Hand-over note, visit to a convenience store chain

The chain wants a shop-floor cleaning robot that also carries goods on two display trays and shows offers on a tablet. Clerks have no time to sweep while shoppers are in the aisles. The chain will tender for 1,000 a year. Its own caretakers do the upkeep, so brushes, tyres and battery must be changeable in the store with hand tools.

**Cleaning**
- Sweep, vacuum and dry-wipe in one pass, on level tile or vinyl with dust, hair and grit.
- Sweep a path at least 350 mm wide, right up to the foot of the shelves.
- Hold a litre of dirt. A clerk empties it without tools.

**Selling**
- 5 kg on each tray. The lower one takes bottles 230 mm tall.
- Shoppers lean on things: 100 N down on any tray rim must not tip the robot over, full or empty.
- The tablet is the chain's own: 256 x 158 x 8 mm, 10 W, with its USB-C socket in the middle of the right short side.
- Clerks adjust it by hand: 120 mm in height, 60 degrees to each side, and from upright to 40 degrees back.

**Moving**
- 0.5 m/s, for three hours on a charge.
- Turn on the spot within a 500 mm circle.
- Cross floor edges of 5 mm.
- Brake from full speed within 120 mm on a dry floor, with full trays.
- One push on a stop control halts everything. A stopped or flat robot must still roll aside by hand.

**Size and mass**
- At most 1,250 mm tall at its highest setting, so clerks see over it.
- At most 30 kg empty, for two people to lift.

**Charging**
The dock is a separate order. It gives 29 V, 4 A through two sprung fingers 60 mm apart, 135 mm above the floor, which stand 40 mm out from its face.

**Design reasoning**

**What the brief asks of the structure**

I budget 23 kg empty, so 33 kg with full trays: 226 and 324 N. Three cases govern: 100 N on a tray rim, braking with full trays, and braking empty, when the springs must not lift the casters.

**1. A round base with its axle through the middle**

The base is 380 mm across. Two driven wheels, 290 mm apart, turn it about its own centre. A square base that turns in the same 500 mm circle could be only 354 mm wide, with nothing left for bumper and brushes outside it. The side brush tips sweep the largest circle, 443 mm.

**2. Four casters carry the robot and sprung wheels drive it**

Rigid drive wheels with one caster at each end would tip no sooner, but a wheel over a dip would lose its grip. So four 50 mm casters stand as far out as they can swivel inside the skirt. The side tipping line is 85 mm from the axis, or 73 mm with the casters swivelled inward. There a lean gives 100 N x (180.5 - 73) mm = 10.8 Nm, against about 16 Nm from the empty robot's weight. The drive springs take about 10 Nm of that, so it first tilts onto its near drive wheel.

A 6 mm steel chassis plate, about 4 kg, and the 3.2 kg battery lie low for the same reason.

**3. Spring force between skidding and lifting**

I brake at 1.25 m/s², which stops 0.5 m/s in 100 mm. That takes 33 x 1.25 = 41 N at the floor.

- The arms trail from a low pivot, 72.4 mm ahead of the axle and 40.6 mm up, so driving presses the tyres down. Braking takes 0.56 of its force off them.
- At friction 0.5 each tyre then needs 20.6 x 1.28 / 0.5 = 53 N.
- The spring (1.8 mm wire, 16 mm outside, 8 coils) gives 4.67 N/mm x 12 mm = 56 N. Arm and wheel add about 13 N, which makes 69 N.
- Two tyres take 138 N and leave the empty robot 88 N on casters and wiping pad. That is close to the limit: more spring would lift the rear casters in every stop.

**4. Wheel drive**

A stop needs 20.6 N x 60 mm = 1.24 Nm at each wheel. A 25 W gearmotor (12:1) and an 18:54 gear pair are counted on for 1.2 Nm steady and 3 Nm peak. At peak the teeth carry 3 Nm / 27 mm = 111 N. The tread's middle lies in the plane of the outer 6001 bearing, so the floor load goes straight into it. The glass-filled nylon gear case is also the suspension arm.

There is no holding brake, so the robot can be rolled aside. Without power, relays put resistors across the windings.

**5. A short roller fed by side brushes**

Only 264 mm lies between the tyres, and the round base narrows ahead of them, so one roller cannot sweep 350 mm. Two side brushes reach 195 mm from the middle and feed a 161 mm roller. A rubber blade leads the left brush's sweepings past the belt drive.

- Roller: 20 W motor, 16:40 belt, 1,200 rpm, 0.15 Nm.
- Side brushes: 0.1 Nm at 54 mm, or 1.9 N at the tips.

The real drag must be measured. A sprung cloth pad follows the roller.

**6. Dirt leaves through the screen side**

A bin lifted out upward would meet the trays, so it is a drawer with a quarter-turn lock. Air runs from roller to riser, bin, filter and fan, so the fan sees clean air. Foam 4 mm thick in gaps of about 3 mm seals the drawer's ports, and closing the drawer presses it squarely.

**7. One mast, with the scanner beneath it**

Outer columns would stand in front of the goods. A central mast keeps the load over the base. It stops at a plate on four 10 mm posts, and the laser scanner looks out between them. Each post hides about 9 degrees, and the tablet's lead beside one about 3. A scanner on the lead face would lose half the circle.

A lean on the upper rim bends the 50 x 2 mm tube with 18 Nm, which is about 6 MPa at its bored foot and some 18 MPa at the edge of a screw hole.

**8. Screen set by hand**

A 42 mm tube slides and turns in the outer one. A ribbed nut drives a split ring into a 25 degree cone, which lets go by itself; an O-ring then slows the mast. A cross pin would hold height only in steps. The tilt hinge holds about 0.2 x 1,100 N x 6 mm x 2 faces = 2.6 Nm, against 0.6 Nm from the screen.

**9. Meeting people and shelves**

The lead half of the skirt is a bumper with 18 mm of travel. Its spring takes 0.5 J and the braking wheels 0.68 J, as they start after 1.5 mm; the full robot brings 1.03 J at 0.25 m/s. At 0.5 m/s it brings four times that, so camera and ultrasonic sensors slow it first. Even at 0.25 m/s a braking delay of 0.015 s uses up the 0.15 J in hand; it must be measured, and spring or speed set to suit.

**10. Supply and cables**

25.6 V x 15 Ah / 116 W = 3.3 h. One contact of the stop button drops the relay that feeds the wheel, brush and fan motors. Wheel and brush leads run under the chassis plate and rise through bushings. The tablet's lead climbs inside the mast, coiled for its travel, and parts at a coupler in the mast's foot.

**Making, at 1,000 a year**

- Shells, tub, trays, bin, ducts: injection moulded ABS or PC-ABS, walls mostly 2.5 to 3 mm, drafted along the pull.
- Gear cases, wheel hubs, spring cups: moulded PA6-GF30; bearing seats milled afterwards.
- Chassis plate, deck, panels, brackets: laser-cut steel, bent where needed, zinc plated.
- Mast socket, hub, collar, head and frame posts: turned aluminium. Tray posts: turned steel. Outer tube and clevises: extruded.
- Gears: hobbed C45.
- Gaskets and pads: die cut.
- Bought: motors, fan, battery, casters, bearings, belt, brushes, filter, sensors, computer, switches.

**Assembly**

1. Build the roller unit on the bench and tension its belt.
2. Fit brush motors, sensors, roller unit, casters and wiping frame to the tub.
3. Build the wheel modules on the chassis plate. Lower it over the riser and push it back against the riser before tightening.
4. Add roller brush, guard and battery.
5. Build the deck with fan, boards and scanner; bolt it on and plug in.
6. Fit shells, wheels, covers, bumper and drawer. Set the keeper in its slots for the gaskets' squeeze.
7. Fit ring, lid, mast foot and lower tray, then the bench-built mast.

**Upkeep:** the roller guard snaps off and the brush drops out. A wheel comes off by three screws once side cover and bumper are away. Four screws free the lead shell for the battery.

**Check against the brief**

The model below still lacks the changes called for here; those against tipping and to the stop hold up its release.

- One-pass cleaning: sweeping, suction and wiping present; pick-up to be tested. The cloth wipes only the middle 152 mm. Will that do for the chain? Even the 264 mm between the tyres would not take a full-width cloth.
- Swept path: 390 mm, 5 mm beyond the side, but not yet shown to be unbroken. On the left, a strip of about 14 mm between brush and roller relies on the rubber blade, which has to be tested with grit and hair.
- Dirt: met, about 1.6 litres below the inlet; no tools.
- 5 kg a tray: stability and mast met; all goods at one side's rim give 98 N x 107.5 mm = 10.5 Nm against about 16 Nm, and bend the mast half as much as a lean. Tray sag to be tested.
- Bottles: met, about 260 mm clear, but they go in tilted, since 205 mm is open above the rim. With the screen fully lowered, only 111 mm remains above the upper tray's floor beneath it.
- 100 N lean: does not tip over. Empty, it tilts by about a degree onto a sprung wheel; evenly filled trays add 7 Nm to its hold. Rim strength to be tested.
- Tablet: fits, and its 5 V, 3 A supply covers the 10 W. Height 144 mm, turn 90 degrees each way, tilt 0 to 45 degrees: met.
- Speed: met by calculation, 0.5 m/s: 3,000 rpm / 36 on a 120 mm wheel gives 0.52 m/s.
- Run time: to be tested; 3.3 h at an average of 116 W leaves little for an ageing pack, which falls short once it has lost a tenth. At rated currents it lasts only 15 Ah / 8 A = 1.9 h. The average must be measured and a larger pack chosen.
- Turning circle: met, 443 mm; on the wider base the brush tips come close to 500 mm, to be checked.
- 5 mm edge: fixed parts clear 7.5 mm; crossing to be tested.
- Braking: not shown yet; 100 of the 120 mm at friction 0.5, and a delay of 0.04 s would use up the rest. The controller's delay has to be worked out.
- Stop and rolling aside: no brake keeps the robot from rolling aside by hand, but the stop is missed. One push cuts the wheel, brush and fan motors, but the robot then rolls an estimated 150 mm and the scanner's head keeps turning. The button is only 85 mm above the floor. It must move to the upper tray's rim and face up, as a level push could tip the robot. One push must also brake the wheels before a fail-safe delay cuts every motor, the scanner's too. Three things have to be worked out for this: a way for the button's lead down past the goods, with a coupler where the mast comes off; a delay that no single failure can lengthen; and a switched supply for the scanner, which draws its current from the computer. Push force to be tested; rolling the robot aside must take less than the 31 N at the upper rim that tip it, or the braking resistors must change.
- Height: met, 1,104 mm at most.
- Mass: met on the 23 kg estimate; the wider base and its ballast use up the rest, so the robot must be weighed before the ballast is fixed.
- Dock: met; the contacts lie 60 mm apart, 135 mm up and 29 mm behind the bumper's face, within the fingers' 40 mm. On the wider base they must move out with the bumper.
- Upkeep in the store: met for brushes, tyres and battery. A drive motor or the belt needs the chassis lifted off.

The main weakness is a level push. At most 226 N x 99 mm / 715 mm = 31 N at the upper rim takes the empty robot over its lead casters, and 20 N at the top of the raised screen, 1,104 mm up. That is the price of this height on this base. A child could pull it over, so the casters must stand (500 - 443) / 2 = 28 mm further out on a wider base, with ballast low down up to 30 kg: at most 294 N x 127 mm / 715 mm = 52 N at the rim, and 34 N at the screen. The push it must withstand has to be settled and tested, and springs, braking, bumper, side brush reach and run time worked out again; if that push is higher, the chain must allow a larger circle or more weight.

design.py (build123d, millimetres) builds the pieces and their assembly, and ends with product, the parts list, where each made piece names the folder of its shop programs. Its other words: bodies: what moves as one, the first standing still; joins: how the copies of a body hold; joints: a tree, each at 0 in the pose drawn; stops: copies that meet at the end of a range; couples: gears, screws, belts and cables; rolls: how it runs on the floor; springs: their two ends; cables: drawn only; order: each copy with the way it comes from, and how far; show: about six seconds of the product at work; along: threaded on before the wire is fixed; carries: the load of its use; yearly: how many are made in a year; spec: the ratings, loads, sizes and flows of such a product; drives: what moves each axis; tools: tool points with their payload. Part 1 of 5:

FILE: design.py
"""Shop-floor cleaning robot with two display trays and a tablet. The screen faces -y; the robot leads with +y."""

import math

from build123d import *


# ---------------------------------------------------------------- shared sizes
WALL, THIN, DRAFT, FINE_DRAFT, SEAM = 3, 2.5, 1, 0.6, 0.5
SHEET, BEND_R = 2, 2  # all bent steel pieces
CLEAR = {2.5: 2.9, 2.9: 3.4, 3: 3.4, 3.5: 4, 4: 4.5, 5: 5.5, 6: 6.6, 8: 9}  # clearance holes, by screw
PILOT = {2.9: 2.3, 3.5: 2.7}  # cored holes for thread-forming screws
BOSS_D = 7.5
LEAD_IN = 0.5
SIDES = (1, -1)  # right (+x), left


def polar(r, angle):
    """A place on the plan, at an angle from the screen side (-y) toward +x."""
    return r * math.sin(math.radians(angle)), -r * math.cos(math.radians(angle))


def circle_of(d, count, start=0):
    """Even places on a bolt circle, the first at an angle from +x."""
    return [polar(d / 2, 90 + start + 360 * k / count) for k in range(count)]


def both(*places):
    """The places, and their mirror images on the left."""
    return [(side * x, y) for side in SIDES for x, y in places]


def corners(w, h, x=0, y=0):
    return [(x + a * w / 2, y + b * h / 2) for a in SIDES for b in SIDES]


# ---------------------------------------------------------------- shells
BASE_R, SKIRT_Z, SKIRT_R, SHELL_TOP = 190, 12, 5, 306
INNER_R = BASE_R - WALL
LINE_Z, LINE_W, LINE_DEPTH = 48, 1, 0.6  # fine groove round the skirt
COVER_FROM, COVER_TOP, COVER_SLANT = 40, 94, (48, 32)  # side covers: angle, height, slanted corner
DOOR_ANGLE, DOOR_Z, DOOR_R = 57, (112, 291), 12
DOOR_GAP = 1
COVER_FINGERS, FINGER_W, FINGER_TOP = (-12, -32, -52, -72, -92), 2.2, 107  # behind the shell
COVER_RIBS, APRON_X, APRON_Z = (-66, -94), 183, (17, 91)  # the ribs lie on the tub's rim; the bumper's end slides over the apron
BUFFER, BUFFER_ANGLE, BUFFER_Z = (44, 5), 100, 135  # a low dome on each flank
DOOR_GROOVES = [(166, 41), (147, 45), (128, 49)]  # height, angle to each side
POCKET, POCKET_Z, POCKET_FLOOR = (94, 68), 249, 172  # grip recess of the drawer
GRIP, GRIP_Z, GRIP_R = (86, 46), 256, 188.5
LOCK_Z, LOCK_D, LOCK_BARREL, LOCK_SEAT, LOCK_TAIL, LOCK_SQUARE = 258, 30, 19, 183.5, 158, 8
CAM, CAM_T, KEEPER, KEEPER_SCREWS = (22, 38), 3, (44, 24), both((12, -171))  # the lock's cam and its keeper
KEEPER_RAMP = (-15, 4, 3.5)  # from x, to x, and how far it draws the drawer in
RECESS_FLOOR = 181
CONTROL, CONTROL_Z, CONTROL_PLATE = (98, 40), 85, (86, 30, 1.5)
STOP_D, STOP_BARREL, BUTTON_D, BUTTON_BARREL, BUTTON_X = 30, 22, 19, 16, 27  # 22 and 16 mm panel switches
LEAD_RECESS, CAMERA_Z, VENT_RECESS, VENT_Z, CONTACT_Z = (100, 28), 279, (100, 34), 240, 135
CONTACT_X, SWITCH_X, SWITCH_CUT_OUT, WINDOW = 30, -26, (19.2, 12.9), (92, 22, 2)
BUMPER_TOP, BUMPER_TRAVEL, BUMPER_PAD, BUMPER_SEAT, BUMPER_SPRING_Z = 96, 18, 186, 160, 40  # the bumper is the whole lead half of the skirt
BUMPER_BUSHES, BUMPER_BUSH, BUMPER_FLOAT = [(0, 170), *both((161, 71))], (7, 3.5, 16, 2), 2  # bush: diameter and length of shank and flange; play to each side
BUMPER_RIBS, BROW_ANGLE, FACING, FACING_Z, FACING_ANGLE = (20, 50, 120), 75, (30, 8), 20, 60
EDGE_Z, CHIN_ANGLE = 7.5, 44  # a floor edge under EDGE_Z passes below everything that is fast to the frame; a higher one meets the bumper's chin
SONARS, SONAR, SONAR_FACE = both((70, 74)), (16, 14), 182  # places (x, z) on the bumper; diameter and length of the barrel
FLAG_X, FLAG_Z, BUMPER_SWITCH_Y, BUMPER_TRIP = 100, 80, 122, 1.5  # a flag breaks its switch's beam after BUMPER_TRIP
LEAD_SCREW_Z = (130, 275)  # the lead shell comes off by four screws, for battery, fuse and plugs
TAB_W = 16
TOP_SCREW_R, TOP_SCREW_ANGLES = 165, (18, 48)  # under the lid
FOOT_SCREW_R, SHELL_FOOT, COVER_FOOT = 173.5, 14, 64  # from below
RING_TOP, RING_INNER, LID_R, LID_TOP, LID_SCREWS = 316, 155, 176, 323, circle_of(326, 8)
MAGNET = (6, 3)

# ---------------------------------------------------------------- frame
TUB_R, TUB_Z, TUB_RIM, TUB_SEAT = 183, SKIRT_Z + WALL, 28, 25
TUB_TOP = TUB_Z + WALL
PLATE_R, PLATE_Z, CHASSIS_T, PLATE_T = 182, 104, 6, 4
PLATE_TOP = PLATE_Z + CHASSIS_T
DECK_R, DECK_Z, DECK_T = 184, 296, PLATE_T
DECK_TOP = DECK_Z + DECK_T
POST_D, REAR_POSTS, LEAD_POSTS = 16, both((140, -85)), both((135, 90))
POSTS = REAR_POSTS + LEAD_POSTS
# The casters stand as far out as they can swivel inside the skirt.
CASTERS, CASTER_D, CASTER_TRAIL, CASTER_H, CASTER_HEX = both((66, 128), (107, -97)), 50, 15, 66, 24
WELL_R, WELL_KNEE, WELL_TOP_R, WELL_WINDOW = 42, 34, 21, (48, 43)  # window in the rim: width, top
BUSHING_D, PLATE_WAYS, DECK_WAY = 24, [(-52, 33), (-80, 33), *both((106, -124))], (140, -30)
PANEL_X, PANEL_Y, PANEL_Z, PANEL_FLANGE = 102.5, (-106, 62), 150, 24
PANEL_SCREW_X, PANEL_SCREW_Y = 118, (-98, -8, 48)

# ---------------------------------------------------------------- wheel modules
WHEEL_D, WHEEL_W, TRACK, RIM_D, TREADS = 120, 26, 290, 108, 30
# The arms trail: each pivot lies ahead of its axle and low, so that driving presses the wheel down and braking doesn't lift the body.
ARM_L, ARM_RISE, ARM_X = 75, 15, 108  # axle to pivot, slope of the line from pivot to motor, inner face of the gear case
AXLE_Z = WHEEL_D / 2
ARM_Y, ARM_Z = -math.cos(math.radians(ARM_RISE)), math.sin(math.radians(ARM_RISE))
PIVOT_Y, PIVOT_Z = -ARM_L * ARM_Y, AXLE_Z - ARM_L * ARM_Z
MODULE, GEAR_TEETH, PINION_TEETH, BACKLASH = 1, 54, 18, 0.08
CENTRES = MODULE * (GEAR_TEETH + PINION_TEETH) / 2
CASE_R, MOTOR_END_R, CASE_H, COVER_T, CASE_HUB_D = 32.5, 21, 19, 3, 34.4
ARM_R, PIVOT_R, ARM_H = 16, 9, 13
CASE_SCREWS = [(29, 18.5), (29, -18.5), (-48, 0)]
ARM_RIB_T, ARM_RIB_ANGLE = 2.2, 40  # two ribs cross at the arm's screw, and stiffen it against the twist of spring and wheel
WHEEL_BEARING, BEARING_Z = (12, 17.1, 28, 8), (16, 33)  # 6001: bore, inner ring, outside, width
BEARING_SEAT = WHEEL_BEARING[2] - 0.04
GEAR_Z, GEAR_W, GEAR_HUB_D, KEY, KEY_DEPTH, HUB_KEYWAY = 6, 9, 17, (4, 4, 8), 2.5, 1.8  # DIN 6885 key
FLANGE_D, FLANGE_Z, WHEEL_BOLTS, AXLE_TAP_DEPTH = 34, (43, 47), circle_of(26, 3, 60), 13
WHEEL_Z = TRACK / 2 - WHEEL_W / 2 - ARM_X
# The wheel bays are open outward. With cover and bumper off and that side on a block, a wheel is drawn off its axle, lowered under the shells and taken out.
BAY_X, BAY_WALL_TOP, WHEEL_DRAW, WHEEL_LOWER = TRACK / 2 - WHEEL_W / 2 - 3, 45, 19.5, 28
MOTOR_D, MOTOR_L, MOTOR_PILOT, MOTOR_SHAFT, MOTOR_FLAT, MOTOR_BOLTS = 36, 100, 22, 8, 3.5, circle_of(28, 4, 45)
PINION_HUB_D, PINION_Z, PINION_SCREW_Z = 15, (-0.5, 15.4), 3
PIN_D, BUSH_D, CLIP_D, CLIP_T = 8, 11, 6, 0.7  # DIN 6799 clip
CLEVIS_GAP, CLEVIS_CHEEK, CLEVIS_WEB, CLEVIS_ROOF, CLEVIS_ENDS = ARM_H + COVER_T + 0.6, 4, 8, 18, (-11, 26)
CLEVIS_SCREWS, CLEVIS_DOWELS, DOWEL, DOWEL_HOLE = [(0, -5), (0, 20)], both((6, 7.5)), (4, 12), 4.05  # the dowels set the wheels parallel
CLEVIS_W, CLEVIS_X = CLEVIS_GAP + 2 * CLEVIS_CHEEK, ARM_X + (ARM_H - COVER_T) / 2
PAD, TAIL_L, UP_PAD_Y = (12, 12, 3), 19, -20  # between its pads a wheel rises 7.3 and drops 7.9
ARM_DROP, PAD_SQUEEZE = 6.2, 0.6  # at this angle the tail lies flat on its pad, of 65 Shore A, and presses it in so far
SPRING_X, SPRING_Z, CUP_EAR, SPRING_WAY = ARM_X - COVER_T / 2, 94, 18, (30, 22)  # the way is oval, since the spring's foot swings with the arm
WHEEL_SPRING = dict(wire=1.8, outer=16, active_coils=8, free_length=54, fitted_length=42)  # 56 N: the tyres grip with full trays, and the empty robot stays on its casters
DROP_SENSOR = (118, -38)
BUMPER_SPRING = dict(wire=1.4, outer=13, active_coils=10, free_length=48, fitted_length=BUMPER_PAD + BUMPER_TRAVEL - BUMPER_SEAT)  # 9 N at rest, 47 N pressed home

# ---------------------------------------------------------------- cleaning units
ROLLER_Y, ROLLER_Z, ROLLER_D, ROLLER_ENDS, ROLLER_SHAFT_D, ROLLER_FLAT_L = 45, TUB_SEAT, 49.6, (-72.5, 88.5), 10, 8
DOG_FLATS, DOG_L = 7, 5  # the brush slides off its dog and drops out
CHAMBER_R, CHAMBER_ENDS, ROLLER_BEARING, IDLER_X = 28.5, (-74, 95), (8, 10.6, 16, 5), 98  # 688
DRIVE_PLATE_T, DRIVE_PLATE_SCREWS, PILOT_DEPTH, SLEEVE_D, SLEEVE_L, BELT_SLACK = 3, [(0, 34), *both((23, 25))], 7.5, 22, 13, 4
SLEEVE_FLANGE, SLEEVE_FLAT, SLEEVE_BOLTS = (36, 3), 14, circle_of(29, 3, 90)  # the flat clears the guard
ROLLER_OPENING, LATCHES, LATCH, BARB = (-107, 111), both((24, 0)), (10, 1.6, CHAMBER_R + THIN + 2), 0.8  # latch: width, thickness, distance from the axis
LATCH_LEAN = 0.25  # its draft
HOUSING_SCREWS, GUARD_Z, GUARD_RAMP, MOUTH_W, SCRAPER_TOP = both((9, 38), (62, -38)), EDGE_Z, (3, 1.5), 48, 13
BLADE, BLADE_TAB, BLADE_ANGLE = (40, 1.5), 22, 130  # length and thickness of the guide blade under the belt; it starts at the mouth's corner
RISER, RISER_Y, RISER_ROOT, RISER_TOP, INLET, INLET_Z = (64, 34), -11.8, 5, 218, (42, 22), 195
BELT_PITCH, BIG_TEETH, SMALL_TEETH, BELT_CENTRES, BELT_ANGLE, BELT_X, BELT_W = 2, 40, 16, 65.5, 58, -92, 6  # GT2, 188 long
BRUSH_MOTOR_L, BRUSH_MOTOR_BOLTS = 57, [(0, 12.5), (0, -12.5)]
BRUSH_MOTOR_Y = ROLLER_Y + BELT_CENTRES * math.cos(math.radians(BELT_ANGLE))
BRUSH_MOTOR_Z = ROLLER_Z + BELT_CENTRES * math.sin(math.radians(BELT_ANGLE))
# The tufts reach from 87 off the middle to 5 beyond the robot's side, and clear a dropped tyre and a swivelled caster.
SIDE_BRUSHES, SIDE_BRUSH_R, SIDE_MOTOR_BOLT, SIDE_MOTOR_L = both((141, 90)), 54, 8.5, 53
SIDE_TUFTS, SIDE_BRUSH_TURN, TUFT_D, TUFT_ROOT = 3, 165, 3, (8, 9.7)
MOP, MOP_Y, CLOTH_T, MOP_PLATE_T, MOP_RANGE = (152, 50, 10), -41, 3, 1.2, (-1, 7)  # it passes between the rear casters however they stand
MOP_NOSE, MOP_TONGUE, MOP_GRIP = (13, 1.5), (50, -178, 4), (38, 20)  # nose: length, height over the floor; tongue: width, end, bar; its slot for two fingers
FINGER_WAY, FINGER_Y, FINGER_ROOF, SKIRT_RELIEF = (56, 54), -167, 32, 18  # the room over the tongue: its plan, its height in the tub, and under the skirt's rolled edge
MOP_Z = CLOTH_T + MOP_PLATE_T
MOP_GUIDES, MOP_SEATS, MOP_MAGNETS, MOP_SLEEVE_TOP, MOP_POST_D = both((35, -62)), both((50, MOP_Y)), both((65, MOP_Y)), 50, 9.2
MOP_PEG_D, MOP_PEGS = 6, both((20, 0))  # detents with 30 degree flanks: they take the cloth's drag, and let go at about 30 N
MOP_SPRING = dict(wire=0.8, outer=10, active_coils=8, free_length=29, fitted_length=22)
BIN, BIN_Y, BIN_Z, BIN_FLANGE_X, BIN_LID_TOP = (184, 157, 14), -61.5, (118, 245), 98, 289.5
WING_X, WING_Y, WING_T, WING_SCREWS = 110, -134, 4.2, both((102, 150), (102, 228))
FILTER, RAIL_Y, RAIL_WEB, RAIL_SCREW_Z, RAIL_SCREW_SPAN = (150, 90, 15), (-128, 12), 4, 233, 80
RAIL_REACH, RAIL_FLARE, FLANGE_TAPER, LID_KEY = 9.5, (24, 7, 5), 15, (24, 7)  # flare: length, down, up; key: width, drop
OUTLET, OUTLET_Z, GASKET_T, GASKET_GAP, GASKET_RIM = (66, 13), 273.5, 4, 3, 3.5
FAN_Y, FAN_Z, FAN_D, FAN_INLET, FAN_BOLTS, FAN_MOUTH = 76, 258, 96, 36, circle_of(76, 3, 30), (24, 56, 32, 24)
DUCT, DUCT_TOP, DUCT_SCREWS = (96, 108, 10), DECK_Z - GASKET_GAP, both((56, 56), (56, 108))
LIP_SQUEEZE = 0.3  # of the soft filter tray, in bin and lid and round the filter

# ---------------------------------------------------------------- electrics
VOLTS = 25.6
BATTERY, BATTERY_Y, BATTERY_Z, BATTERY_SCREWS = (170, 102, 96), 105, PLATE_TOP + 5, both((30, 72))
BATTERY_WALL, BATTERY_LIP = 26, 4  # the pack lifts over the lip and slides out toward the lead side
STRAP_X, STRAP_Y, STRAP_W, STRAP_SCREW_X, STRAP_PAD = 90, 121, 30, 103, (140, 26, 4)
STRAP_Z = BATTERY_Z + BATTERY[2] + 3
SENSOR_EYE, SENSOR_EAR, BIN_SENSOR = (10, 6), 14, (0, -90)
# The depth camera sees the floor from 0.5 m ahead, and two ultrasonic sensors see low things nearer than that. From 0.5 m/s the loaded robot stops in 100.
# It slows to 0.25 m/s at an echo, or where it sees no floor, and then stops in 25;
# the lead cliff sensors look 58 ahead of the casters' tread, the rear ones 74 behind it.
CLIFF_SENSORS = [((side * x, y), 90 + side * (turn - 90)) for (x, y), turn in (((21, 171), 0), ((124, 122), -45), ((68, -156), 24)) for side in SIDES]  # place, heading of the ear
LUG_T, LUG_L, NUT_M5_H, CLIP_RISE = 0.8, 16, 4.7, 4
LANE_Y, REAR_Y = 56, -133  # the cables' cross lanes under the chassis plate
CABLE_TIES, LEAD_LANE = [(-100, 48), (70, LANE_Y), *both((70, REAR_Y))], 54
SPEAKER_Y, SPEAKER_D, SPEAKER_EAR = -100, 40, 25
CAMERA, CAMERA_BACK, CAMERA_BOLT, CAMERA_SCREWS = (90, 25, 25), 152, 22.5, both((20, 138))
BOARD_T, STANDOFF_L, BOARD_Y = 1.6, 10, -7
MOTOR_BOARD, MOTOR_BOARD_Z, POWER_BOARD, POWER_BOARD_Z, BOARD_INSET = (130, 100), 220, (130, 70), 190, 5
COMPUTER, COMPUTER_Z, COMPUTER_HOLES = (85, 56), 260, corners(58, 49, -10)  # Raspberry Pi hole pattern
# Connectors: pitch, width beyond the end pins, depth, height of the socket and of the plug in it. No two on the power board are alike.
CONNECTORS = {"XT60": (7.2, 8.3, 8.1, 16, 24), "XT30": (5, 5.2, 5.2, 10.7, 16.5), "VH": (3.96, 3.9, 8.5, 10.9, 16.5), "XH": (2.5, 4.9, 5.75, 7, 9.8)}
POWER_PIN_HOLES = {"XT60": 4.5, "XT30": 1.8, "VH": 1.7}
# Sockets by reference: series, pins, middle of the pin row on the board, and its turn.
POWER_SOCKETS = {"J1": ("XT60", 2, 57, -14, 90), "J2": ("XH", 3, 46, 29, 180), "J3": ("VH", 2, 36, -28, 180), "J4": ("XT30", 2, 24, 5, 0),
                 "J5": ("XH", 4, -40, 29, 0), "J6": ("XH", 2, -59, -16, 90), "J7": ("VH", 3, -59, 7, 90), "J8": ("XH", 8, -16, 29, 0)}
MOTOR_SOCKETS = {"J1": ("XT30", 2, -14, 42, 0), "J2": ("XH", 10, 0.5, -44, 0), "J3": ("XH", 10, 35.5, -44, 0), "J4": ("XH", 2, -47, -44, 0), "J5": ("XH", 4, -42, 44, 0),
                 "J6": ("XH", 2, -35, -44, 0), "J7": ("XH", 2, -23, -44, 0), "J8": ("XH", 8, 12, 44, 180), "J9": ("XH", 5, 36, 44, 0),
                 **{f"J{10 + k}": ("XH", 3, -59, 12 * k - 30, 90) for k in range(6)}, **{f"J{16 + k}": ("XH", 3, 59, v, 90) for k, v in enumerate((-33, -22, -11, 0, 30))},
                 "J21": ("XH", 2, 59, 10, 90), "J22": ("XH", 2, 59, 19, 90), "J23": ("XH", 3, -46, -6, 90), "J24": ("XH", 3, -46, 6, 90)}

# ---------------------------------------------------------------- scanner, mast, trays and screen
SCANNER_D, SCANNER_H, SCANNER_HEAD, SCANNER_BOLTS = 72, 28, (68, 25), corners(50, 24)
TRAY_POST_D, TRAY_POSTS, MAST_WAY = 10, corners(120, 56), (-60, 41)
PLUG_WAY, COUPLER_WAY = 10, 12  # the mast lead's small plug passes the head, and the coupler the lid
COUPLER_RISE, COUPLER_SUNK = 5, 12  # the coupler sticks in the mouth of the mast socket
TRAY_R, TRAY_H, TRAY_Z, TRAY_FLOOR, TRAY_BOSS_D, TRAY_BOSS_H = 182, 70, (370, 645), 8, 76, 17
TRAY_BOLTS, TRAY_RIBS, TRAY_SLOT, TRAY_SLOT_Z = circle_of(62, 4, 45), 28, (50, 6), 30
HOLLOW_Y, HOLLOW_R, HOLLOW_H, HOLLOW_ANGLE = 149, 400, 63, 37  # hand hollow along the far wall
DRAIN_D, DRAINS = 3, both(polar(173, 178.5 - HOLLOW_ANGLE))  # in the floor, at the hollow's ends
MAST_PLATE_D, HUB_D, SOCKET_BOLTS, SOCKET_BORE, SPIGOT_L, MAST_SCREW_Z = 164, 70, circle_of(58, 4), 30, 80, (410, 445)
OUTER_D, INNER_D, TUBE_WALL, MAST_TURN = 50, 42, 2, 10
OUTER_SEAT, INNER_SEAT = 46.5, 38.5  # bored in the ends of the tubes
SPIGOT_D, MAST_BORE = OUTER_SEAT - 0.1, INNER_D + 0.3
RIB_W, RIB_R, RELIEF_R, RELIEF_CORNER = 4, 21.4, 18.5, 2.5  # a rib in the outer tube runs in the guide bush's relief and stops the turn
DRAG_RING, DRAG_GROOVE = (INNER_D, 2), (45.3, 2.3)  # an O-ring keeps the loosened mast from falling
OUTER_Z = (TRAY_Z[0] + TRAY_BOSS_H - WALL, TRAY_Z[1])
TRAY_PLATE_T, BUSH_PIN_Z, BUSH_PIN = 3, 7, (4, 5)  # a spring pin carries the stop's torque from the tube to the guide bush
HUB_H, HUB_SPIGOT_L, GUIDE_BUSH_H, GUIDE_PLUG_L, INNER_Z = TRAY_BOSS_H - WALL, 25, 12, 15, (586, 930)
COLLAR_D, COLLAR_H, COLLAR_Z, COLLAR_TAP_DEPTH = 77, 10, TRAY_Z[1] + TRAY_BOSS_H, 8.4
NUT_D, NUT_H, NUT_Z, NUT_RIBS, NUT_LIP, NUT_THREAD_L = 60, 31, 676, 28, 4, 20
NECK_D, NECK_PITCH, NECK_TOP, CONE_D, CONE_ANGLE, WEDGE_SLIT = 52, 1.5, 30, 48, 25, 2  # M52 x 1.5; the cone is too steep to lock
CONE_L = (CONE_D - MAST_BORE) / 2 / math.tan(math.radians(CONE_ANGLE))
NUT_BORE, NUT_NOTCH = NECK_D - 1.6, (4, 1.5, -35)  # notch in its top: width, depth, angle
HINGE_Z, TILT, TILT_RANGE, SCREEN_REACH = 956, 32, 45, 80
HEAD_W, HEAD_TOP, HEAD_PLUG_L, HEAD_WAY, HEAD_SCREW_Z, CHEEK_R, STOP_PIN_R = 30, 42, 25, (PLUG_WAY, -11), -12, 18, 12
HINGE_BORE, HEAD_TAP_DEPTH, HEAD_HINGE = 6.1, 14, HINGE_Z - INNER_Z[1]
HEAD_FLAT_Z = HEAD_HINGE - CHEEK_R - 5
WASHER_T, DISC_T, VESA = 1.6, 0.65, 75  # ISO 7089 and 7093 M6; DIN 2093 disc spring as clamped; VESA 75
TABLET, HOLDER_DEPTH, LEDGE_W, LIP_W, PLUG_GAP = (256, 158, 8), 10, 228, 2.5, 22

# ---------------------------------------------------------------- worked-out places
# Posts: diameter, length, thread at each end and its depth, unless it runs through
FRAME_POST, CASTER_POST = (POST_D, DECK_Z - PLATE_TOP, 6, 16), (CASTER_HEX, PLATE_Z - CASTER_H - WALL, 8)
TRAY_POST = (TRAY_POST_D, TRAY_Z[0] - PLATE_T - DECK_TOP, 5, 10)
INNER_TUBE = (INNER_D, INNER_Z[1] - INNER_Z[0], INNER_SEAT, GUIDE_PLUG_L, HEAD_PLUG_L)
SLOPE = math.tan(math.radians(DRAFT))
ARM_PLANES = [Plane((side * ARM_X, 0, AXLE_Z), (0, ARM_Y, ARM_Z), (side, 0, 0)) for side in SIDES]
REAR_TOP_SCREWS = both(*(polar(TOP_SCREW_R, angle) for angle in TOP_SCREW_ANGLES))
LEAD_TOP_SCREWS = [(x, -y) for x, y in REAR_TOP_SCREWS]
TOP_SCREWS = REAR_TOP_SCREWS + LEAD_TOP_SCREWS
LEAD_SCREWS, LEAD_POST_FACE = [(x, z) for x, _ in LEAD_POSTS for z in LEAD_SCREW_Z], LEAD_POSTS[0][1] + POST_D / 2
FOOT_SCREWS = both(*(polar(FOOT_SCREW_R, angle) for angle in (SHELL_FOOT, COVER_FOOT)))
on_clevises = lambda places: both(*((CLEVIS_X + x, PIVOT_Y + y) for x, y in places))
CUP_SCREWS = both((SPRING_X - CUP_EAR, 0), (SPRING_X + CUP_EAR, 0))
BUMPER_SWITCH_SCREWS = both((FLAG_X - 13, BUMPER_SWITCH_Y), (FLAG_X + 13, BUMPER_SWITCH_Y))
PANEL_SCREWS = both(*((PANEL_SCREW_X, y) for y in PANEL_SCREW_Y))
RAIL_SCREW_Y = [sum(RAIL_Y) / 2 + side * RAIL_SCREW_SPAN / 2 for side in SIDES]
MOTOR_BOARD_HOLES = corners(*(size - 2 * BOARD_INSET for size in MOTOR_BOARD))
POWER_BOARD_HOLES = corners(*(size - 2 * BOARD_INSET for size in POWER_BOARD))
BLADE_AT = tuple(corner + reach for corner, reach in zip((CHAMBER_ENDS[0] + 2, 0.5 - MOUTH_W / 2), polar(BLADE[0] / 2, 90 + BLADE_ANGLE)))
BIN_FRONT = BIN_Y + BIN[1] / 2
RISER_FACE = ROLLER_Y + RISER_Y - RISER[1] / 2 + SLOPE * (INLET_Z - ROLLER_Z - RISER_ROOT)
RISER_WAY_Y = ROLLER_Y + RISER_Y - SLOPE * (PLATE_Z - ROLLER_Z - RISER_ROOT)
DUCT_FACE = BIN_FRONT - SLOPE * (OUTLET_Z - BIN_Z[1] - THIN) + GASKET_GAP
DUCT_Y = DUCT_FACE - SLOPE * (DUCT_TOP - OUTLET_Z) + DUCT[1] / 2
STOP_PIN = polar(STOP_PIN_R, 90 - TILT_RANGE / 2)  # y and z from the hinge
CHEEK_X = HEAD_W / 2 + WASHER_T
HOLDER_BACK = SCREEN_REACH - TABLET[2] - HOLDER_DEPTH
FRONT, RIGHT = Plane.XZ, Plane.YZ  # depths on these run toward -y and +x
CUT, KEEP = Mode.SUBTRACT, Mode.INTERSECT


# ---------------------------------------------------------------- features
def draw(sketch, z0, z1, draft=0, on=Plane.XY, mode=Mode.ADD):
    """Extrudes a sketch from z0 to z1 along a plane's normal; with draft it narrows toward z1."""
    with BuildPart() as feature:
        extrude(sketch, amount=abs(z1 - z0), dir=(0, 0, 1), taper=draft)
        if z1 < z0:
            mirror(about=Plane.XY, mode=Mode.REPLACE)
    add(on.offset(z0).location * feature.part, mode=mode)


def rod(d, z0, z1, at=((0, 0),), draft=0, on=Plane.XY, mode=Mode.ADD):
    """Round bosses of diameter d at z0."""
    with BuildSketch() as sketch, Locations(*at):
        Circle(d / 2)
    draw(sketch.sketch, z0, z1, draft, on, mode)


def hexagon(across, z0, z1, mode=Mode.ADD, at=((0, 0),)):
    with BuildSketch() as sketch, Locations(*at):
        RegularPolygon(across / 2, 6, major_radius=False)
    draw(sketch.sketch, z0, z1, mode=mode)


def hole(d, z0, z1, at=((0, 0),), draft=0, on=Plane.XY):
    rod(d, z0, z1, at, draft, on, CUT)


def slab(w, h, r, z0, z1, at=((0, 0),), draft=0, on=Plane.XY, mode=Mode.ADD, turn=0):
    """Pads of w by h at z0 with corner radius r; at half the height they are oval."""
    with BuildSketch() as sketch, Locations(*at):
        if 2 * r >= h:
            SlotOverall(w, h, rotation=turn)
        elif r:
            RectangleRounded(w, h, r, rotation=turn)
        else:
            Rectangle(w, h, rotation=turn)
    draw(sketch.sketch, z0, z1, draft, on, mode)


def pocket(w, h, r, z0, z1, at=((0, 0),), draft=0, on=Plane.XY, turn=0):
    slab(w, h, r, z0, z1, at, draft, on, CUT, turn)


def outline(points):
    """A closed sketch through points (x, y) or (x, y, corner radius)."""
    with BuildSketch() as sketch:
        Polygon(*(p[:2] for p in points), align=None)
        for x, y, radius in (p for p in points if len(p) > 2):
            fillet(sketch.vertices().sort_by_distance((x, y, 0))[0], radius)
    return sketch.sketch


def spin(points, at=((0, 0),), on=Plane.XY, mode=Mode.ADD):
    """Revolves a half section of points (radius, z) about z."""
    with BuildPart() as feature:
        revolve(Plane.XZ * outline(points), Axis.Z)
    add([on.location * Pos(x, y) * feature.part for x, y in at], mode=mode)


def arc_wall(points, start, end, mode=Mode.ADD):
    """Revolves a section of points (radius, z) between two angles from the screen side."""
    revolve(Rot(0, 0, start - 90) * (Plane.XZ * outline(points)), Axis.Z, end - start, mode=mode)


def countersink(screw, z, way, at):
    """Seats for ISO 10642 heads in a face at z that looks along way."""
    spin([(0, z), (1.12 * screw, z), (screw / 2, z - way * 0.62 * screw), (0, z - way * 0.62 * screw)], at, mode=CUT)


def lead_in(d, z, way, at=((0, 0),), on=Plane.XY):
    """The chamfer at the mouth of a bore, in a face at z that looks along way."""
    spin([(0, z), (d / 2 + LEAD_IN, z), (d / 2, z - way * LEAD_IN), (0, z - way * LEAD_IN)], at, on, CUT)


def sleeve(bore, d, z0, z1, edge=0.0):
    """Half section of a plain ring with broken edges."""
    a, b = bore / 2, d / 2
    if not edge:
        return [(a, z0), (b, z0), (b, z1), (a, z1)]
    return [(a, z0 + edge), (a + edge, z0), (b - edge, z0), (b, z0 + edge), (b, z1 - edge), (b - edge, z1), (a + edge, z1), (a, z1 - edge)]


def angle_section(a, b):
    """Section of a bent sheet angle: the outer corner at the origin, legs a along x and b along y."""
    s, t = math.copysign(SHEET, a), math.copysign(SHEET, b)
    return outline([(0, 0, BEND_R + SHEET), (a, 0), (a, t), (s, t, BEND_R), (s, b), (0, b)])


def taper_link(a, ra, b, rb):
    """Two circles and the straight flanks between them."""
    heading, lean = math.atan2(b[1] - a[1], b[0] - a[0]), math.acos((ra - rb) / math.dist(a, b))
    rim = lambda c, r, turn: (c[0] + r * math.cos(heading + turn), c[1] + r * math.sin(heading + turn))
    with BuildSketch() as sketch:
        with BuildLine():
            Line(rim(a, ra, -lean), rim(b, rb, -lean))
            ThreePointArc(rim(b, rb, -lean), rim(b, rb, 0), rim(b, rb, lean))
            Line(rim(b, rb, lean), rim(a, ra, lean))
            ThreePointArc(rim(a, ra, lean), rim(a, ra, math.pi), rim(a, ra, -lean))
        make_face()
    return sketch.sketch


def gear_outline(teeth):
    """Involute spur teeth of 20 degrees, the first on +x."""
    pitch = MODULE * teeth / 2
    base, tip, root = pitch * math.cos(math.radians(20)), pitch + MODULE, pitch - 1.25 * MODULE
    roll = lambda r: math.degrees(math.tan(a := math.acos(min(base / r, 1))) - a)
    half = lambda r: math.degrees((math.pi * MODULE / 2 - BACKLASH) / (2 * pitch)) + roll(pitch) - roll(r)
    flank = lambda r, k, side: polar(r, 90 + 360 * k / teeth + side * half(r))
    foot = max(base, root)
    with BuildSketch() as sketch:
        with BuildLine():
            for k in range(teeth):
                for side in SIDES:
                    ThreePointArc(*(flank(r, k, side) for r in (foot, pitch, tip)))
                    if root < foot:
                        Line(flank(root, k, side), flank(foot, k, side))
                RadiusArc(flank(tip, k, -1), flank(tip, k, 1), -tip)
                RadiusArc(flank(root, k, 1), flank(root, k + 1, -1), -root)
        make_face()
    return sketch.sketch


# ---------------------------------------------------------------- shells and covers, about the robot's axis
def skirt_section(top, bevel=0):
    lip, edge = TUB_R + 1, [(BASE_R - WALL / 2, top)] * bool(bevel)
    return [(lip, SKIRT_Z), (BASE_R, SKIRT_Z, SKIRT_R), (BASE_R, top), *edge, (INNER_R, top - bevel), (INNER_R, TUB_Z, SKIRT_R - WALL), (lip, TUB_Z)]


def arc_of(gap):
    return math.degrees(gap / BASE_R)


def radial_edges(part):
    return [e for e in part.edges().filter_by(GeomType.LINE) if abs(e.tangent_at().Z) < 0.5]


def door_field(gap):
    """The room of the drawer front, smaller all round by gap."""
    with BuildPart() as field:
        arc_wall(sleeve(2 * BASE_R - 30, 2 * BASE_R + 10, DOOR_Z[0] + gap, DOOR_Z[1] - gap), arc_of(gap) - DOOR_ANGLE, DOOR_ANGLE - arc_of(gap))
        fillet(radial_edges(field), DOOR_R - gap)
    return field.part


def cover_field(gap):
    """The room of the right side cover, with its slanted corner."""
    run, rise = COVER_SLANT
    top, edge = COVER_TOP - gap, gap
    with BuildPart() as field:
        draw(outline([(edge, 0), (BASE_R, 0), (BASE_R, top), (edge + run, top), (edge, top - rise)]), 0, BASE_R + 10, on=FRONT.rotated((0, 0, COVER_FROM)))
    return field.part


def tabs(places, seat, way, on=FRONT):
    """Tapered screw tabs that reach in from the wall along the pull. They stand on two level ribs, above (1) or below (-1) their seat."""
    with BuildPart() as feature:
        for x, y in places:
            across, _, depth = on.to_local_coords(Vector(x, y, seat))
            root = math.sqrt(INNER_R ** 2 - (abs(across) - TAB_W / 2) ** 2) + 1
            height = WALL - 0.03 + math.tan(math.radians(FINE_DRAFT)) * (root - depth)
            slab(TAB_W, height, 0, root, depth - TAB_W / 2, [(across, seat + way * height / 2)], FINE_DRAFT, on)
            slab(1.2, 1.5, 0, root, depth - TAB_W / 2, [(across + side * 3.2, seat + way * 0.75) for side in SIDES], on=on)
        rod(2 * (INNER_R + 1 if way > 0 else TUB_R + 1.8), 0, RING_TOP, mode=KEEP)
    add(feature.part)


def rim_ribs(places, gap, on=FRONT):
    """Upright ribs along the pull, from the skirt to within gap of the tub's rim."""
    with BuildPart() as ribs:
        for across in places:
            root = math.sqrt(BASE_R ** 2 - across ** 2)
            slab(2, TUB_RIM - TUB_TOP, 0, root, root - 15, [(across, (TUB_RIM + TUB_TOP) / 2)], FINE_DRAFT, on)
        spin(sleeve(2 * (TUB_R + gap), 2 * INNER_R + 2, 0, TUB_RIM + 1), mode=KEEP)
    add(ribs.part)


def recess(size, z):
    """An oval recess with a flat floor in the crest of a shell."""
    w, h = size
    with BuildPart() as pad:
        slab(w + 2 * WALL, h + 2 * WALL, h, BASE_R, RECESS_FLOOR - WALL, [(0, z)], 10, FRONT)
        rod(2 * INNER_R + 2, 0, SHELL_TOP, mode=KEEP)
    add(pad.part)
    pocket(w + 0.4, h + 0.4, h, BASE_R + 1, RECESS_FLOOR, [(0, z)], 10, FRONT)


def half_shell():
    arc_wall(skirt_section(SHELL_TOP, LEAD_IN), arc_of(SEAM / 2) - 90, 90 - arc_of(SEAM / 2))


def make_screen_shell(drilled=True):
    feet = both(polar(FOOT_SCREW_R, SHELL_FOOT))
    with BuildPart() as shell:
        half_shell()
        add(door_field(0), mode=CUT)
        add([cover_field(0), cover_field(0).mirror(Plane.YZ)], mode=CUT)
        arc_wall([(BASE_R + LINE_DEPTH, LINE_Z - LINE_W), (BASE_R + LINE_DEPTH, LINE_Z + LINE_W), (BASE_R - LINE_DEPTH, LINE_Z)], -1 - COVER_FROM, COVER_FROM + 1, CUT)
        recess(CONTROL, CONTROL_Z)
        hole(STOP_BARREL + 0.3, RECESS_FLOOR - WALL, RECESS_FLOOR, [(0, CONTROL_Z)], on=FRONT)
        hole(BUTTON_BARREL + 0.2, RECESS_FLOOR - WALL, RECESS_FLOOR, both((BUTTON_X, CONTROL_Z)), on=FRONT)
        pocket(FINGER_WAY[0], 2 * SKIRT_RELIEF, 8, INNER_R - 10, BASE_R + 1, draft=DRAFT, on=FRONT)  # under the rolled edge
        tabs(REAR_TOP_SCREWS, DECK_TOP, 1)
        tabs(feet, TUB_Z, -1)
        if drilled:
            hole(CLEAR[4], DECK_TOP, SHELL_TOP, REAR_TOP_SCREWS)
            hole(CLEAR[3.5], 0, TUB_Z, feet)
    return shell.part


def make_lead_shell():
    floor = (RECESS_FLOOR - WALL, RECESS_FLOOR)
    with BuildPart() as bosses:
        rod(13.5, LEAD_POST_FACE + 45, LEAD_POST_FACE, LEAD_SCREWS, FINE_DRAFT, FRONT)
        rod(2 * INNER_R + 2, 0, SHELL_TOP, mode=KEEP)
    with BuildPart() as shell:
        half_shell()
        hole(2 * BASE_R + 2, 0, BUMPER_TOP + 1)
        add(bosses.part)
        hole(9.2, LEAD_POST_FACE + 45, LEAD_POST_FACE + WALL, LEAD_SCREWS, FINE_DRAFT, FRONT)
        hole(CLEAR[4], LEAD_POST_FACE, LEAD_POST_FACE + WALL, LEAD_SCREWS, on=FRONT)
        for size, z in ((LEAD_RECESS, CAMERA_Z), (VENT_RECESS, VENT_Z), (LEAD_RECESS, CONTACT_Z)):
            recess(size, z)
        pocket(WINDOW[0] - 8, WINDOW[1] - 8, WINDOW[1], *floor, [(0, CAMERA_Z)], on=FRONT)
        pocket(FAN_MOUTH[2], 4, 2, *floor, [(-FAN_MOUTH[0], VENT_Z + 6.5 * (k - 1.5)) for k in range(4)], on=FRONT)
        pocket(*SWITCH_CUT_OUT, 0, *floor, [(-SWITCH_X, VENT_Z)], on=FRONT)  # cut-out of a 21 x 15 rocker switch
        hole(CLEAR[5], *floor, both((CONTACT_X, CONTACT_Z)), on=FRONT)
    return shell.part


def finger_field():
    """Tapered slices along the pull of the right cover, one for each finger."""
    with BuildPart() as field:
        for y in COVER_FINGERS:
            root = math.sqrt(BASE_R ** 2 - y ** 2) + 2
            slab(FINGER_W, 60, 0, root, root - 20, [(y, COVER_TOP)], FINE_DRAFT, RIGHT)
    return field.part


def apron_face():
    """Plan of the apron's outer face, from the end of the right cover to the bumper at rest."""
    return [(BASE_R - 1, -0.3), (APRON_X, 0), (APRON_X, BUMPER_TRAVEL - SEAM)]


def apron_field():
    """The apron's height, tapered along the pull."""
    low, high = APRON_Z
    with BuildPart() as field:
        slab(BASE_R, high - low, 0, BASE_R + 2, APRON_X - WALL, [(0, (low + high) / 2)], DRAFT, RIGHT)
    return field.part


def make_right_cover(drilled=True):
    feet, edge = [polar(FOOT_SCREW_R, COVER_FOOT)], COVER_TOP - SEAM
    inner, outer, tip = PLATE_R + 0.6, INNER_R - 0.6, FINGER_TOP
    with BuildPart() as fingers:  # they stand between the shell and the chassis plate and hold the top edge
        arc_wall([(INNER_R + 1, edge - 16), (INNER_R + 1, edge), (outer, edge), (outer, tip - 2), (outer - 1, tip), (inner, tip), (inner, edge - 4)], COVER_FROM, 90)
        add(finger_field(), mode=KEEP)
    with BuildPart() as apron:
        draw(outline([*apron_face(), (APRON_X - THIN, BUMPER_TRAVEL - SEAM), (APRON_X - THIN, -THIN), (INNER_R + 1, -WALL)][::-1]), 0, COVER_TOP)
        add(apron_field(), mode=KEEP)
    with BuildPart() as cover:
        arc_wall(skirt_section(COVER_TOP + 1), COVER_FROM - 1, 90 - arc_of(SEAM / 2))
        add(cover_field(SEAM), mode=KEEP)
        tabs(feet, TUB_Z, -1, RIGHT)
        rim_ribs(COVER_RIBS, 0.2, RIGHT)
        add([fingers.part, apron.part])
        if drilled:
            hole(CLEAR[3.5], 0, TUB_Z, feet)
    return cover.part


def make_left_cover(drilled=True):
    with BuildPart() as cover:
        add(make_right_cover(drilled))
        mirror(about=Plane.YZ, mode=Mode.REPLACE)
    return cover.part


def bumper_slots():
    """Length, width and places of the slots that slide on the bushes. Their round ends centre the bumper, and turn a knock from the side into travel."""
    return BUMPER_BUSH[0] + BUMPER_TRAVEL, BUMPER_BUSH[0] + 2 * BUMPER_FLOAT, [(x, BUMPER_TRAVEL / 2 - y) for x, y in BUMPER_BUSHES]


def make_bumper():  # pressed home, it is centred on the robot's axis
    (length, width, slots), under, spring = bumper_slots(), TUB_Z - 0.1, [(0, BUMPER_SPRING_Z)]
    (_, lead_y), (side_x, side_y), foot, top = slots[0], slots[1], BASE_R - SKIRT_R, BUMPER_TOP - 1
    shelf_x, brow_r = side_x - width / 2 - THIN, INNER_R - BUMPER_TRAVEL - 2
    with BuildPart() as shelves:
        slab(BASE_R - shelf_x, 3.6, 0, math.sqrt(INNER_R ** 2 - shelf_x ** 2), -side_y - length / 2 - THIN, both(((BASE_R + shelf_x) / 2, under - 1.8)), FINE_DRAFT, FRONT)
        slab(22, 3.3, 0, INNER_R, -lead_y - length / 2 - WALL, [(0, under - 1.65)], FINE_DRAFT, FRONT)
        rod(2 * foot, 0, BUMPER_TOP, mode=KEEP)
    with BuildPart() as brow:  # it slides under the lead shell and closes the gap
        arc_wall([(INNER_R + 1, top), (brow_r, top - 0.75), (brow_r, top - WALL + 0.75), (INNER_R + 1, top - WALL)], -BROW_ANGLE, BROW_ANGLE)
        hole(2 * INNER_R, 0, BUMPER_TOP, [(0, BUMPER_TRAVEL)])
    with BuildPart() as inside:
        rod(BUMPER_SPRING["outer"] + 2, BASE_R, BUMPER_PAD, spring, on=FRONT)
        for turn in (0, 90):
            slab(BUMPER_SPRING["outer"] - 2 * BUMPER_SPRING["wire"] - 0.4, 2, 0, BUMPER_PAD, BUMPER_PAD - 22, spring, FINE_DRAFT, FRONT, turn=turn)
        slab(2.6, 7, 0, math.sqrt(BASE_R ** 2 - FLAG_X ** 2), BUMPER_SWITCH_Y + BUMPER_TRIP - BUMPER_TRAVEL, both((FLAG_X, FLAG_Z)), FINE_DRAFT, FRONT)
        rod(2 * INNER_R + 2, 0, SHELL_TOP, mode=KEEP)
    with BuildPart() as pods:
        rod(SONAR[0] + 8, SONAR_FACE - 16, SONAR_FACE, SONARS, 2, FRONT)
        hole(2 * INNER_R + 2, 0, SHELL_TOP)
    with BuildPart() as bumper:
        arc_wall(skirt_section(BUMPER_TOP, WALL / 2), arc_of(SEAM / 2) - 90, 90 - arc_of(SEAM / 2))
        arc_wall([(foot - 2, EDGE_Z), (foot, EDGE_Z), (foot, under - 0.5), (foot - THIN, SKIRT_Z + 1)], -CHIN_ANGLE, CHIN_ANGLE)
        add([shelves.part, brow.part, inside.part, pods.part])
        rim_ribs([side * x for side in SIDES for x in BUMPER_RIBS], 0)
        pocket(length, width, width, EDGE_Z, TUB_Z, slots, turn=90)
        hole(SONAR[0] + 2.5, SONAR_FACE - 16, SONAR_FACE - WALL, SONARS, 2, FRONT)
        hole(SONAR[0], SONAR_FACE - WALL, SONAR_FACE, SONARS, on=FRONT)
    return bumper.part

def bumper_bush_section():
    """z = 0 lies against the tub. The flange is a flat cone, and the screw's head lies sunk in it."""
    d, length, flange, t = BUMPER_BUSH
    bore, head, face = CLEAR[3.5] / 2, 3.5, -length - t
    return [(bore, 0), (d / 2, 0), (d / 2, -length), (flange / 2, -length), (flange / 2, -length - t / 2), (head + 1, face), (head, face), (bore, face + head - bore)]


def make_bumper_bush():
    with BuildPart() as bush:
        spin(bumper_bush_section())
    return bush.part


def make_top_ring():
    lip = LID_R - WALL - 2
    with BuildPart() as ring:
        spin([(BASE_R, SHELL_TOP), (BASE_R - 0.2, RING_TOP, 6), (lip, RING_TOP), (lip - 0.1, RING_TOP + 2), (lip - 2, RING_TOP + 2), (lip - 2.1, RING_TOP),
              (RING_INNER, RING_TOP), (RING_INNER, RING_TOP - WALL), (INNER_R - 0.2, RING_TOP - WALL, 3), (INNER_R, SHELL_TOP)])
        rod(13.6, RING_TOP - WALL, DECK_TOP + WALL, REAR_TOP_SCREWS, DRAFT)
        rod(13.6, RING_TOP - WALL, DECK_TOP, LEAD_TOP_SCREWS, DRAFT)
        rod(BOSS_D, RING_TOP - WALL, SHELL_TOP + 2, LID_SCREWS, DRAFT)
        hole(8.6, RING_TOP, SHELL_TOP, TOP_SCREWS, DRAFT)
        hole(CLEAR[4], DECK_TOP, SHELL_TOP, TOP_SCREWS)
        hole(PILOT[2.9], RING_TOP, SHELL_TOP + 2, LID_SCREWS)
    return ring.part


def make_top_lid():
    under = LID_TOP - WALL
    with BuildPart() as lid:
        spin([(0, LID_TOP), (LID_R - 0.1, LID_TOP, 4), (LID_R, RING_TOP), (LID_R - WALL, RING_TOP), (LID_R - WALL - 0.1, under, 1), (0, under)])
        rod(11, under, RING_TOP, LID_SCREWS, DRAFT)
        hole(6.2, LID_TOP, RING_TOP + THIN, LID_SCREWS, DRAFT)
        hole(CLEAR[2.9], RING_TOP, RING_TOP + THIN, LID_SCREWS)
        hole(SCANNER_D + 1, under, LID_TOP)
        hole(TRAY_POST_D + 1.2, under, LID_TOP, TRAY_POSTS)
        hole(COUPLER_WAY, under, LID_TOP, [MAST_WAY])
    return lid.part


def wing_face(z):
    """Depth of the bin wing's drafted back at a height."""
    return -WING_Y + WING_T / 2 - math.tan(math.radians(FINE_DRAFT)) * (BIN_Z[1] - z)


def make_drawer_front():
    w, h = POCKET
    with BuildPart() as inside:
        slab(w + 2 * WALL, h + 2 * WALL, 9, BASE_R, POCKET_FLOOR - WALL, [(0, POCKET_Z)], 2, FRONT)
        for x, z in WING_SCREWS:
            rod(BOSS_D + 0.5, BASE_R - 25, wing_face(z), [(x, z)], FINE_DRAFT, FRONT)
        rod(2 * INNER_R + 2, 0, SHELL_TOP, mode=KEEP)
    with BuildPart() as front:
        spin(sleeve(2 * INNER_R, 2 * BASE_R, DOOR_Z[0], DOOR_Z[1]))
        add(door_field(DOOR_GAP), mode=KEEP)
        for z, angle in DOOR_GROOVES:
            arc_wall([(BASE_R + 1, z - 4), (BASE_R + 1, z + 4), (BASE_R - 1.2, z + 0.8), (BASE_R - 1.2, z - 0.8)], -angle, angle, CUT)
        add(inside.part)
        pocket(w, h, 6, BASE_R + 1, POCKET_FLOOR, [(0, POCKET_Z)], 2, FRONT)
        hole(LOCK_BARREL + 0.3, POCKET_FLOOR - WALL, POCKET_FLOOR, [(0, LOCK_Z)], on=FRONT)
        for x, z in WING_SCREWS:
            hole(PILOT[3.5], wing_face(z) - 1, wing_face(z) + 20, [(x, z)], on=FRONT)
    return front.part


def grip_block():
    with BuildPart() as block:
        slab(*GRIP, 5.5, POCKET_FLOOR, BASE_R, [(0, GRIP_Z)], DRAFT, FRONT)
    return block.part


def make_grip():
    w, h = GRIP
    with BuildPart() as room:
        slab(w - 2 * THIN, h + 5, 3, POCKET_FLOOR, BASE_R, [(0, GRIP_Z - 5)], DRAFT, FRONT)
        rod(2 * (GRIP_R - THIN), 0, SHELL_TOP, mode=KEEP)
    with BuildPart() as grip:
        add(grip_block())
        add(room.part, mode=CUT)
        rod(LOCK_D + 4, BASE_R, LOCK_SEAT - THIN, [(0, LOCK_Z)], DRAFT, FRONT)
        rod(LOCK_BARREL + 6, LOCK_SEAT - THIN, POCKET_FLOOR, [(0, LOCK_Z)], DRAFT, FRONT)
        rod(2 * GRIP_R, 0, SHELL_TOP, mode=KEEP)
        hole(LOCK_D + 1, BASE_R, LOCK_SEAT, [(0, LOCK_Z)], DRAFT, FRONT)
        hole(LOCK_BARREL + 0.7, LOCK_SEAT, POCKET_FLOOR, [(0, LOCK_Z)], DRAFT, FRONT)
    return grip.part


def make_control_plate():
    w, h, t = CONTROL_PLATE
    with BuildPart() as plate:
        slab(w, h, h, 0, t)
        hole(STOP_BARREL + 0.3, 0, t)
        hole(BUTTON_BARREL + 0.2, 0, t, both((BUTTON_X, 0)))
    return plate.part


def make_camera_window():
    with BuildPart() as window:
        slab(WINDOW[0], WINDOW[1], WINDOW[1], 0, WINDOW[2])
    return window.part


def make_lock_cam():
    w, reach = CAM
    with BuildPart() as cam:
        slab(reach + w / 2, w, w, 0, CAM_T, [(0, reach / 2 - w / 4)], turn=90)
        pocket(LOCK_SQUARE + 0.2, LOCK_SQUARE + 0.2, 0, 0, CAM_T)
    return cam.part


# ---------------------------------------------------------------- trays, mast and screen
def hollow_field(inset, top):
    """The hand hollow along a tray's far wall, seen from below."""
    with BuildPart() as field:
        rod(2 * (TRAY_R - WALL / 2 - 0.7 - inset * 0.55), -1, top, draft=FINE_DRAFT * bool(inset))
        hole(2 * (HOLLOW_R + inset + 1), top, -1, [(0, HOLLOW_Y - HOLLOW_R)], DRAFT)
        draw(outline([(x, y + (inset - 1) / math.sin(math.radians(HOLLOW_ANGLE))) for x, y in [(0, 0), *both(polar(2 * TRAY_R, 180 - HOLLOW_ANGLE))]]), -1, top, DRAFT, mode=KEEP)
    return field.part


def make_tray():
    lean, under, boss = TRAY_H * math.tan(math.radians(FINE_DRAFT)), TRAY_FLOOR - WALL, TRAY_BOSS_D / 2
    foot, top = TRAY_R - lean, TRAY_BOSS_H - WALL
    with BuildPart() as tray:
        spin([(OUTER_D / 2 + 0.3, TRAY_BOSS_H), (boss - 0.2, TRAY_BOSS_H, 1.5), (boss, TRAY_FLOOR, 1), (foot - WALL, TRAY_FLOOR, 1.5), (TRAY_R - WALL, TRAY_H - 0.6), (TRAY_R - WALL + 0.6, TRAY_H),
              (TRAY_R, TRAY_H), (foot, 0.6), (foot - 0.6, 0), (foot - THIN, 0), (foot - THIN - 0.1, under), (HUB_D / 2 + 0.4, under), (HUB_D / 2 + 0.2, top), (OUTER_D / 2 + 0.3, top)])
        with BuildSketch(mode=Mode.PRIVATE) as ribs, PolarLocations((foot + boss) / 2 - 1.5, TRAY_RIBS, 180 / TRAY_RIBS):
            Rectangle(foot - boss, 1.8)
        draw(ribs.sketch, under, 0, DRAFT)
        for r in (boss - 1, MAST_PLATE_D / 2 - 4, 128):
            spin([(r - 0.9, under), (r - 0.8, 0), (r + 0.8, 0), (r + 0.9, under)])
        add(hollow_field(0, HOLLOW_H) & Solid.make_cylinder(TRAY_R, TRAY_H, Plane.XY.offset(under)))
        add(hollow_field(THIN, HOLLOW_H - WALL), mode=CUT)
        pocket(*TRAY_SLOT, TRAY_SLOT[1], -TRAY_R - 1, TRAY_R + 1, [(0, TRAY_SLOT_Z)], on=RIGHT)
        hole(DRAIN_D, under, TRAY_FLOOR, DRAINS)
        hole(CLEAR[4], top, TRAY_BOSS_H, TRAY_BOLTS)
        countersink(4, TRAY_BOSS_H, 1, TRAY_BOLTS)
    return tray.part


def make_tray_post():
    return threaded_post(*TRAY_POST)


def make_mast_plate():
    with BuildPart() as plate:
        rod(MAST_PLATE_D, 0, PLATE_T)
        hole(SOCKET_BORE, 0, PLATE_T)
        hole(CLEAR[6], 0, PLATE_T, SOCKET_BOLTS)
        hole(CLEAR[5], 0, PLATE_T, TRAY_POSTS)
    return plate.part


def make_tray_plate():  # it carries the upper tray as the mast plate does the lower
    with BuildPart() as plate:
        rod(MAST_PLATE_D, 0, TRAY_PLATE_T)
        hole(OUTER_D + 0.8, 0, TRAY_PLATE_T)
        hole(CLEAR[4], 0, TRAY_PLATE_T, TRAY_BOLTS)
    return plate.part


def socket_section():
    flange, c = OUTER_Z[0] - TRAY_Z[0], LEAD_IN
    bore, rim, spigot, top = SOCKET_BORE / 2, HUB_D / 2, SPIGOT_D / 2, flange + SPIGOT_L
    return [(bore + c, 0), (rim - c, 0), (rim, c), (rim, flange - c), (rim - c, flange), (spigot, flange), (spigot, top - 1), (spigot - 1, top), (bore + c, top), (bore, top - c), (bore, c)]


def make_mast_socket():
    flange = OUTER_Z[0] - TRAY_Z[0]
    with BuildPart() as socket:
        spin(socket_section())
        hole(6, 0, flange, SOCKET_BOLTS)
        hole(4, 0, flange, TRAY_BOLTS)
        hole(4, 0, -OUTER_D, [(0, z - TRAY_Z[0]) for z in MAST_SCREW_Z], on=FRONT)
    return socket.part


def tube_section(d, length, seat, foot, head):
    """A mast tube with a seat bored into each end; foot and head are the lengths of their spigots."""
    r, bore, seat, c = d / 2, d / 2 - TUBE_WALL, seat / 2, 0.3
    return [(seat + c, 0), (seat, c), (seat, foot + 1), (bore, foot + 2), (bore, length - head - 2), (seat, length - head - 1), (seat, length - c), (seat + c, length), (r, length), (r, 0)]


def outer_tube_profile():
    bore = OUTER_D / 2 - TUBE_WALL
    with BuildSketch() as profile:
        Circle(OUTER_D / 2)
        Circle(bore, mode=CUT)
        with Locations((0, RIB_R)):
            Rectangle(RIB_W, bore + 1 - RIB_R, align=(Align.CENTER, Align.MIN))
    return profile.sketch


def tube_seat(length):
    """The bore at an end of the outer tube, from its mouth, for a spigot of that length."""
    return [(OUTER_SEAT / 2 + 0.3, 0), (OUTER_SEAT / 2, 0.3), (OUTER_SEAT / 2, length + 1), (RIB_R - 0.2, length + 1)]


def make_outer_tube():
    length = OUTER_Z[1] - OUTER_Z[0]
    with BuildPart() as tube:
        draw(outer_tube_profile(), 0, length)
        for spigot, end in ((SPIGOT_L, Plane.XY), (HUB_SPIGOT_L, -Plane.XY.offset(length))):
            spin([(0, 0), *tube_seat(spigot), (0, spigot + 1)], on=end, mode=CUT)
        hole(CLEAR[4], 0, -OUTER_D, [(0, z - OUTER_Z[0]) for z in MAST_SCREW_Z], on=FRONT)  # on the lead side
    return tube.part


def make_inner_tube():
    with BuildPart() as tube:
        spin(tube_section(*INNER_TUBE))
        hole(CLEAR[4], 0, -INNER_D, [(0, INNER_TUBE[1] + HEAD_SCREW_Z)], on=FRONT)
        hole(BUSH_PIN[0], 0, -INNER_D, [(0, BUSH_PIN_Z)], on=FRONT)
    return tube.part


def hub_section():
    bore, rim, spigot, pilot, top, c = MAST_BORE / 2, HUB_D / 2, SPIGOT_D / 2, OUTER_D / 2, HUB_H + WALL - 0.5, LEAD_IN
    return [(bore + 0.3, -HUB_SPIGOT_L), (spigot - c, -HUB_SPIGOT_L), (spigot, c - HUB_SPIGOT_L), (spigot, 0), (rim - c, 0), (rim, c), (rim, HUB_H - c), (rim - c, HUB_H),
            (pilot, HUB_H), (pilot, top - c), (pilot - c, top), (bore + c, top), (bore, top - c), (bore, 0.3 - HUB_SPIGOT_L)]


def make_tray_hub():
    with BuildPart() as hub:
        spin(hub_section())
        hole(CLEAR[4], 0, HUB_H, TRAY_BOLTS)
    return hub.part


def collar_section():
    bore, rim, neck, relief = MAST_BORE / 2, COLLAR_D / 2, NECK_D / 2, NECK_D / 2 - 1.1
    ring, depth = DRAG_GROOVE[0] / 2, DRAG_GROOVE[1]
    return [(ring + LEAD_IN, 0), (rim - LEAD_IN, 0), (rim, LEAD_IN), (rim, COLLAR_H - 1), (rim - 1, COLLAR_H), (relief, COLLAR_H), (relief, COLLAR_H + 3), (neck, COLLAR_H + 3),
            (neck, NECK_TOP - 1), (neck - 1, NECK_TOP), (CONE_D / 2, NECK_TOP), (bore, NECK_TOP - CONE_L), (bore, depth), (ring, depth), (ring, LEAD_IN)]


def make_collar():
    with BuildPart() as collar:
        spin(collar_section())
        blind_holes(4, 0, COLLAR_TAP_DEPTH, TRAY_BOLTS)
    return collar.part


def wedge_section():
    """The cone lies in the collar's; z = 0 is the top of the collar's neck."""
    bore, top, length = INNER_D / 2 - 0.02, NUT_Z + NUT_H - NUT_LIP - COLLAR_Z - NECK_TOP, 4.5
    tip = CONE_D / 2 - (CONE_D - MAST_BORE) / 2 * length / CONE_L
    return [(bore, -length), (tip, -length), (CONE_D / 2, 0), (CONE_D / 2, top), (bore + LEAD_IN, top), (bore, top - LEAD_IN)]
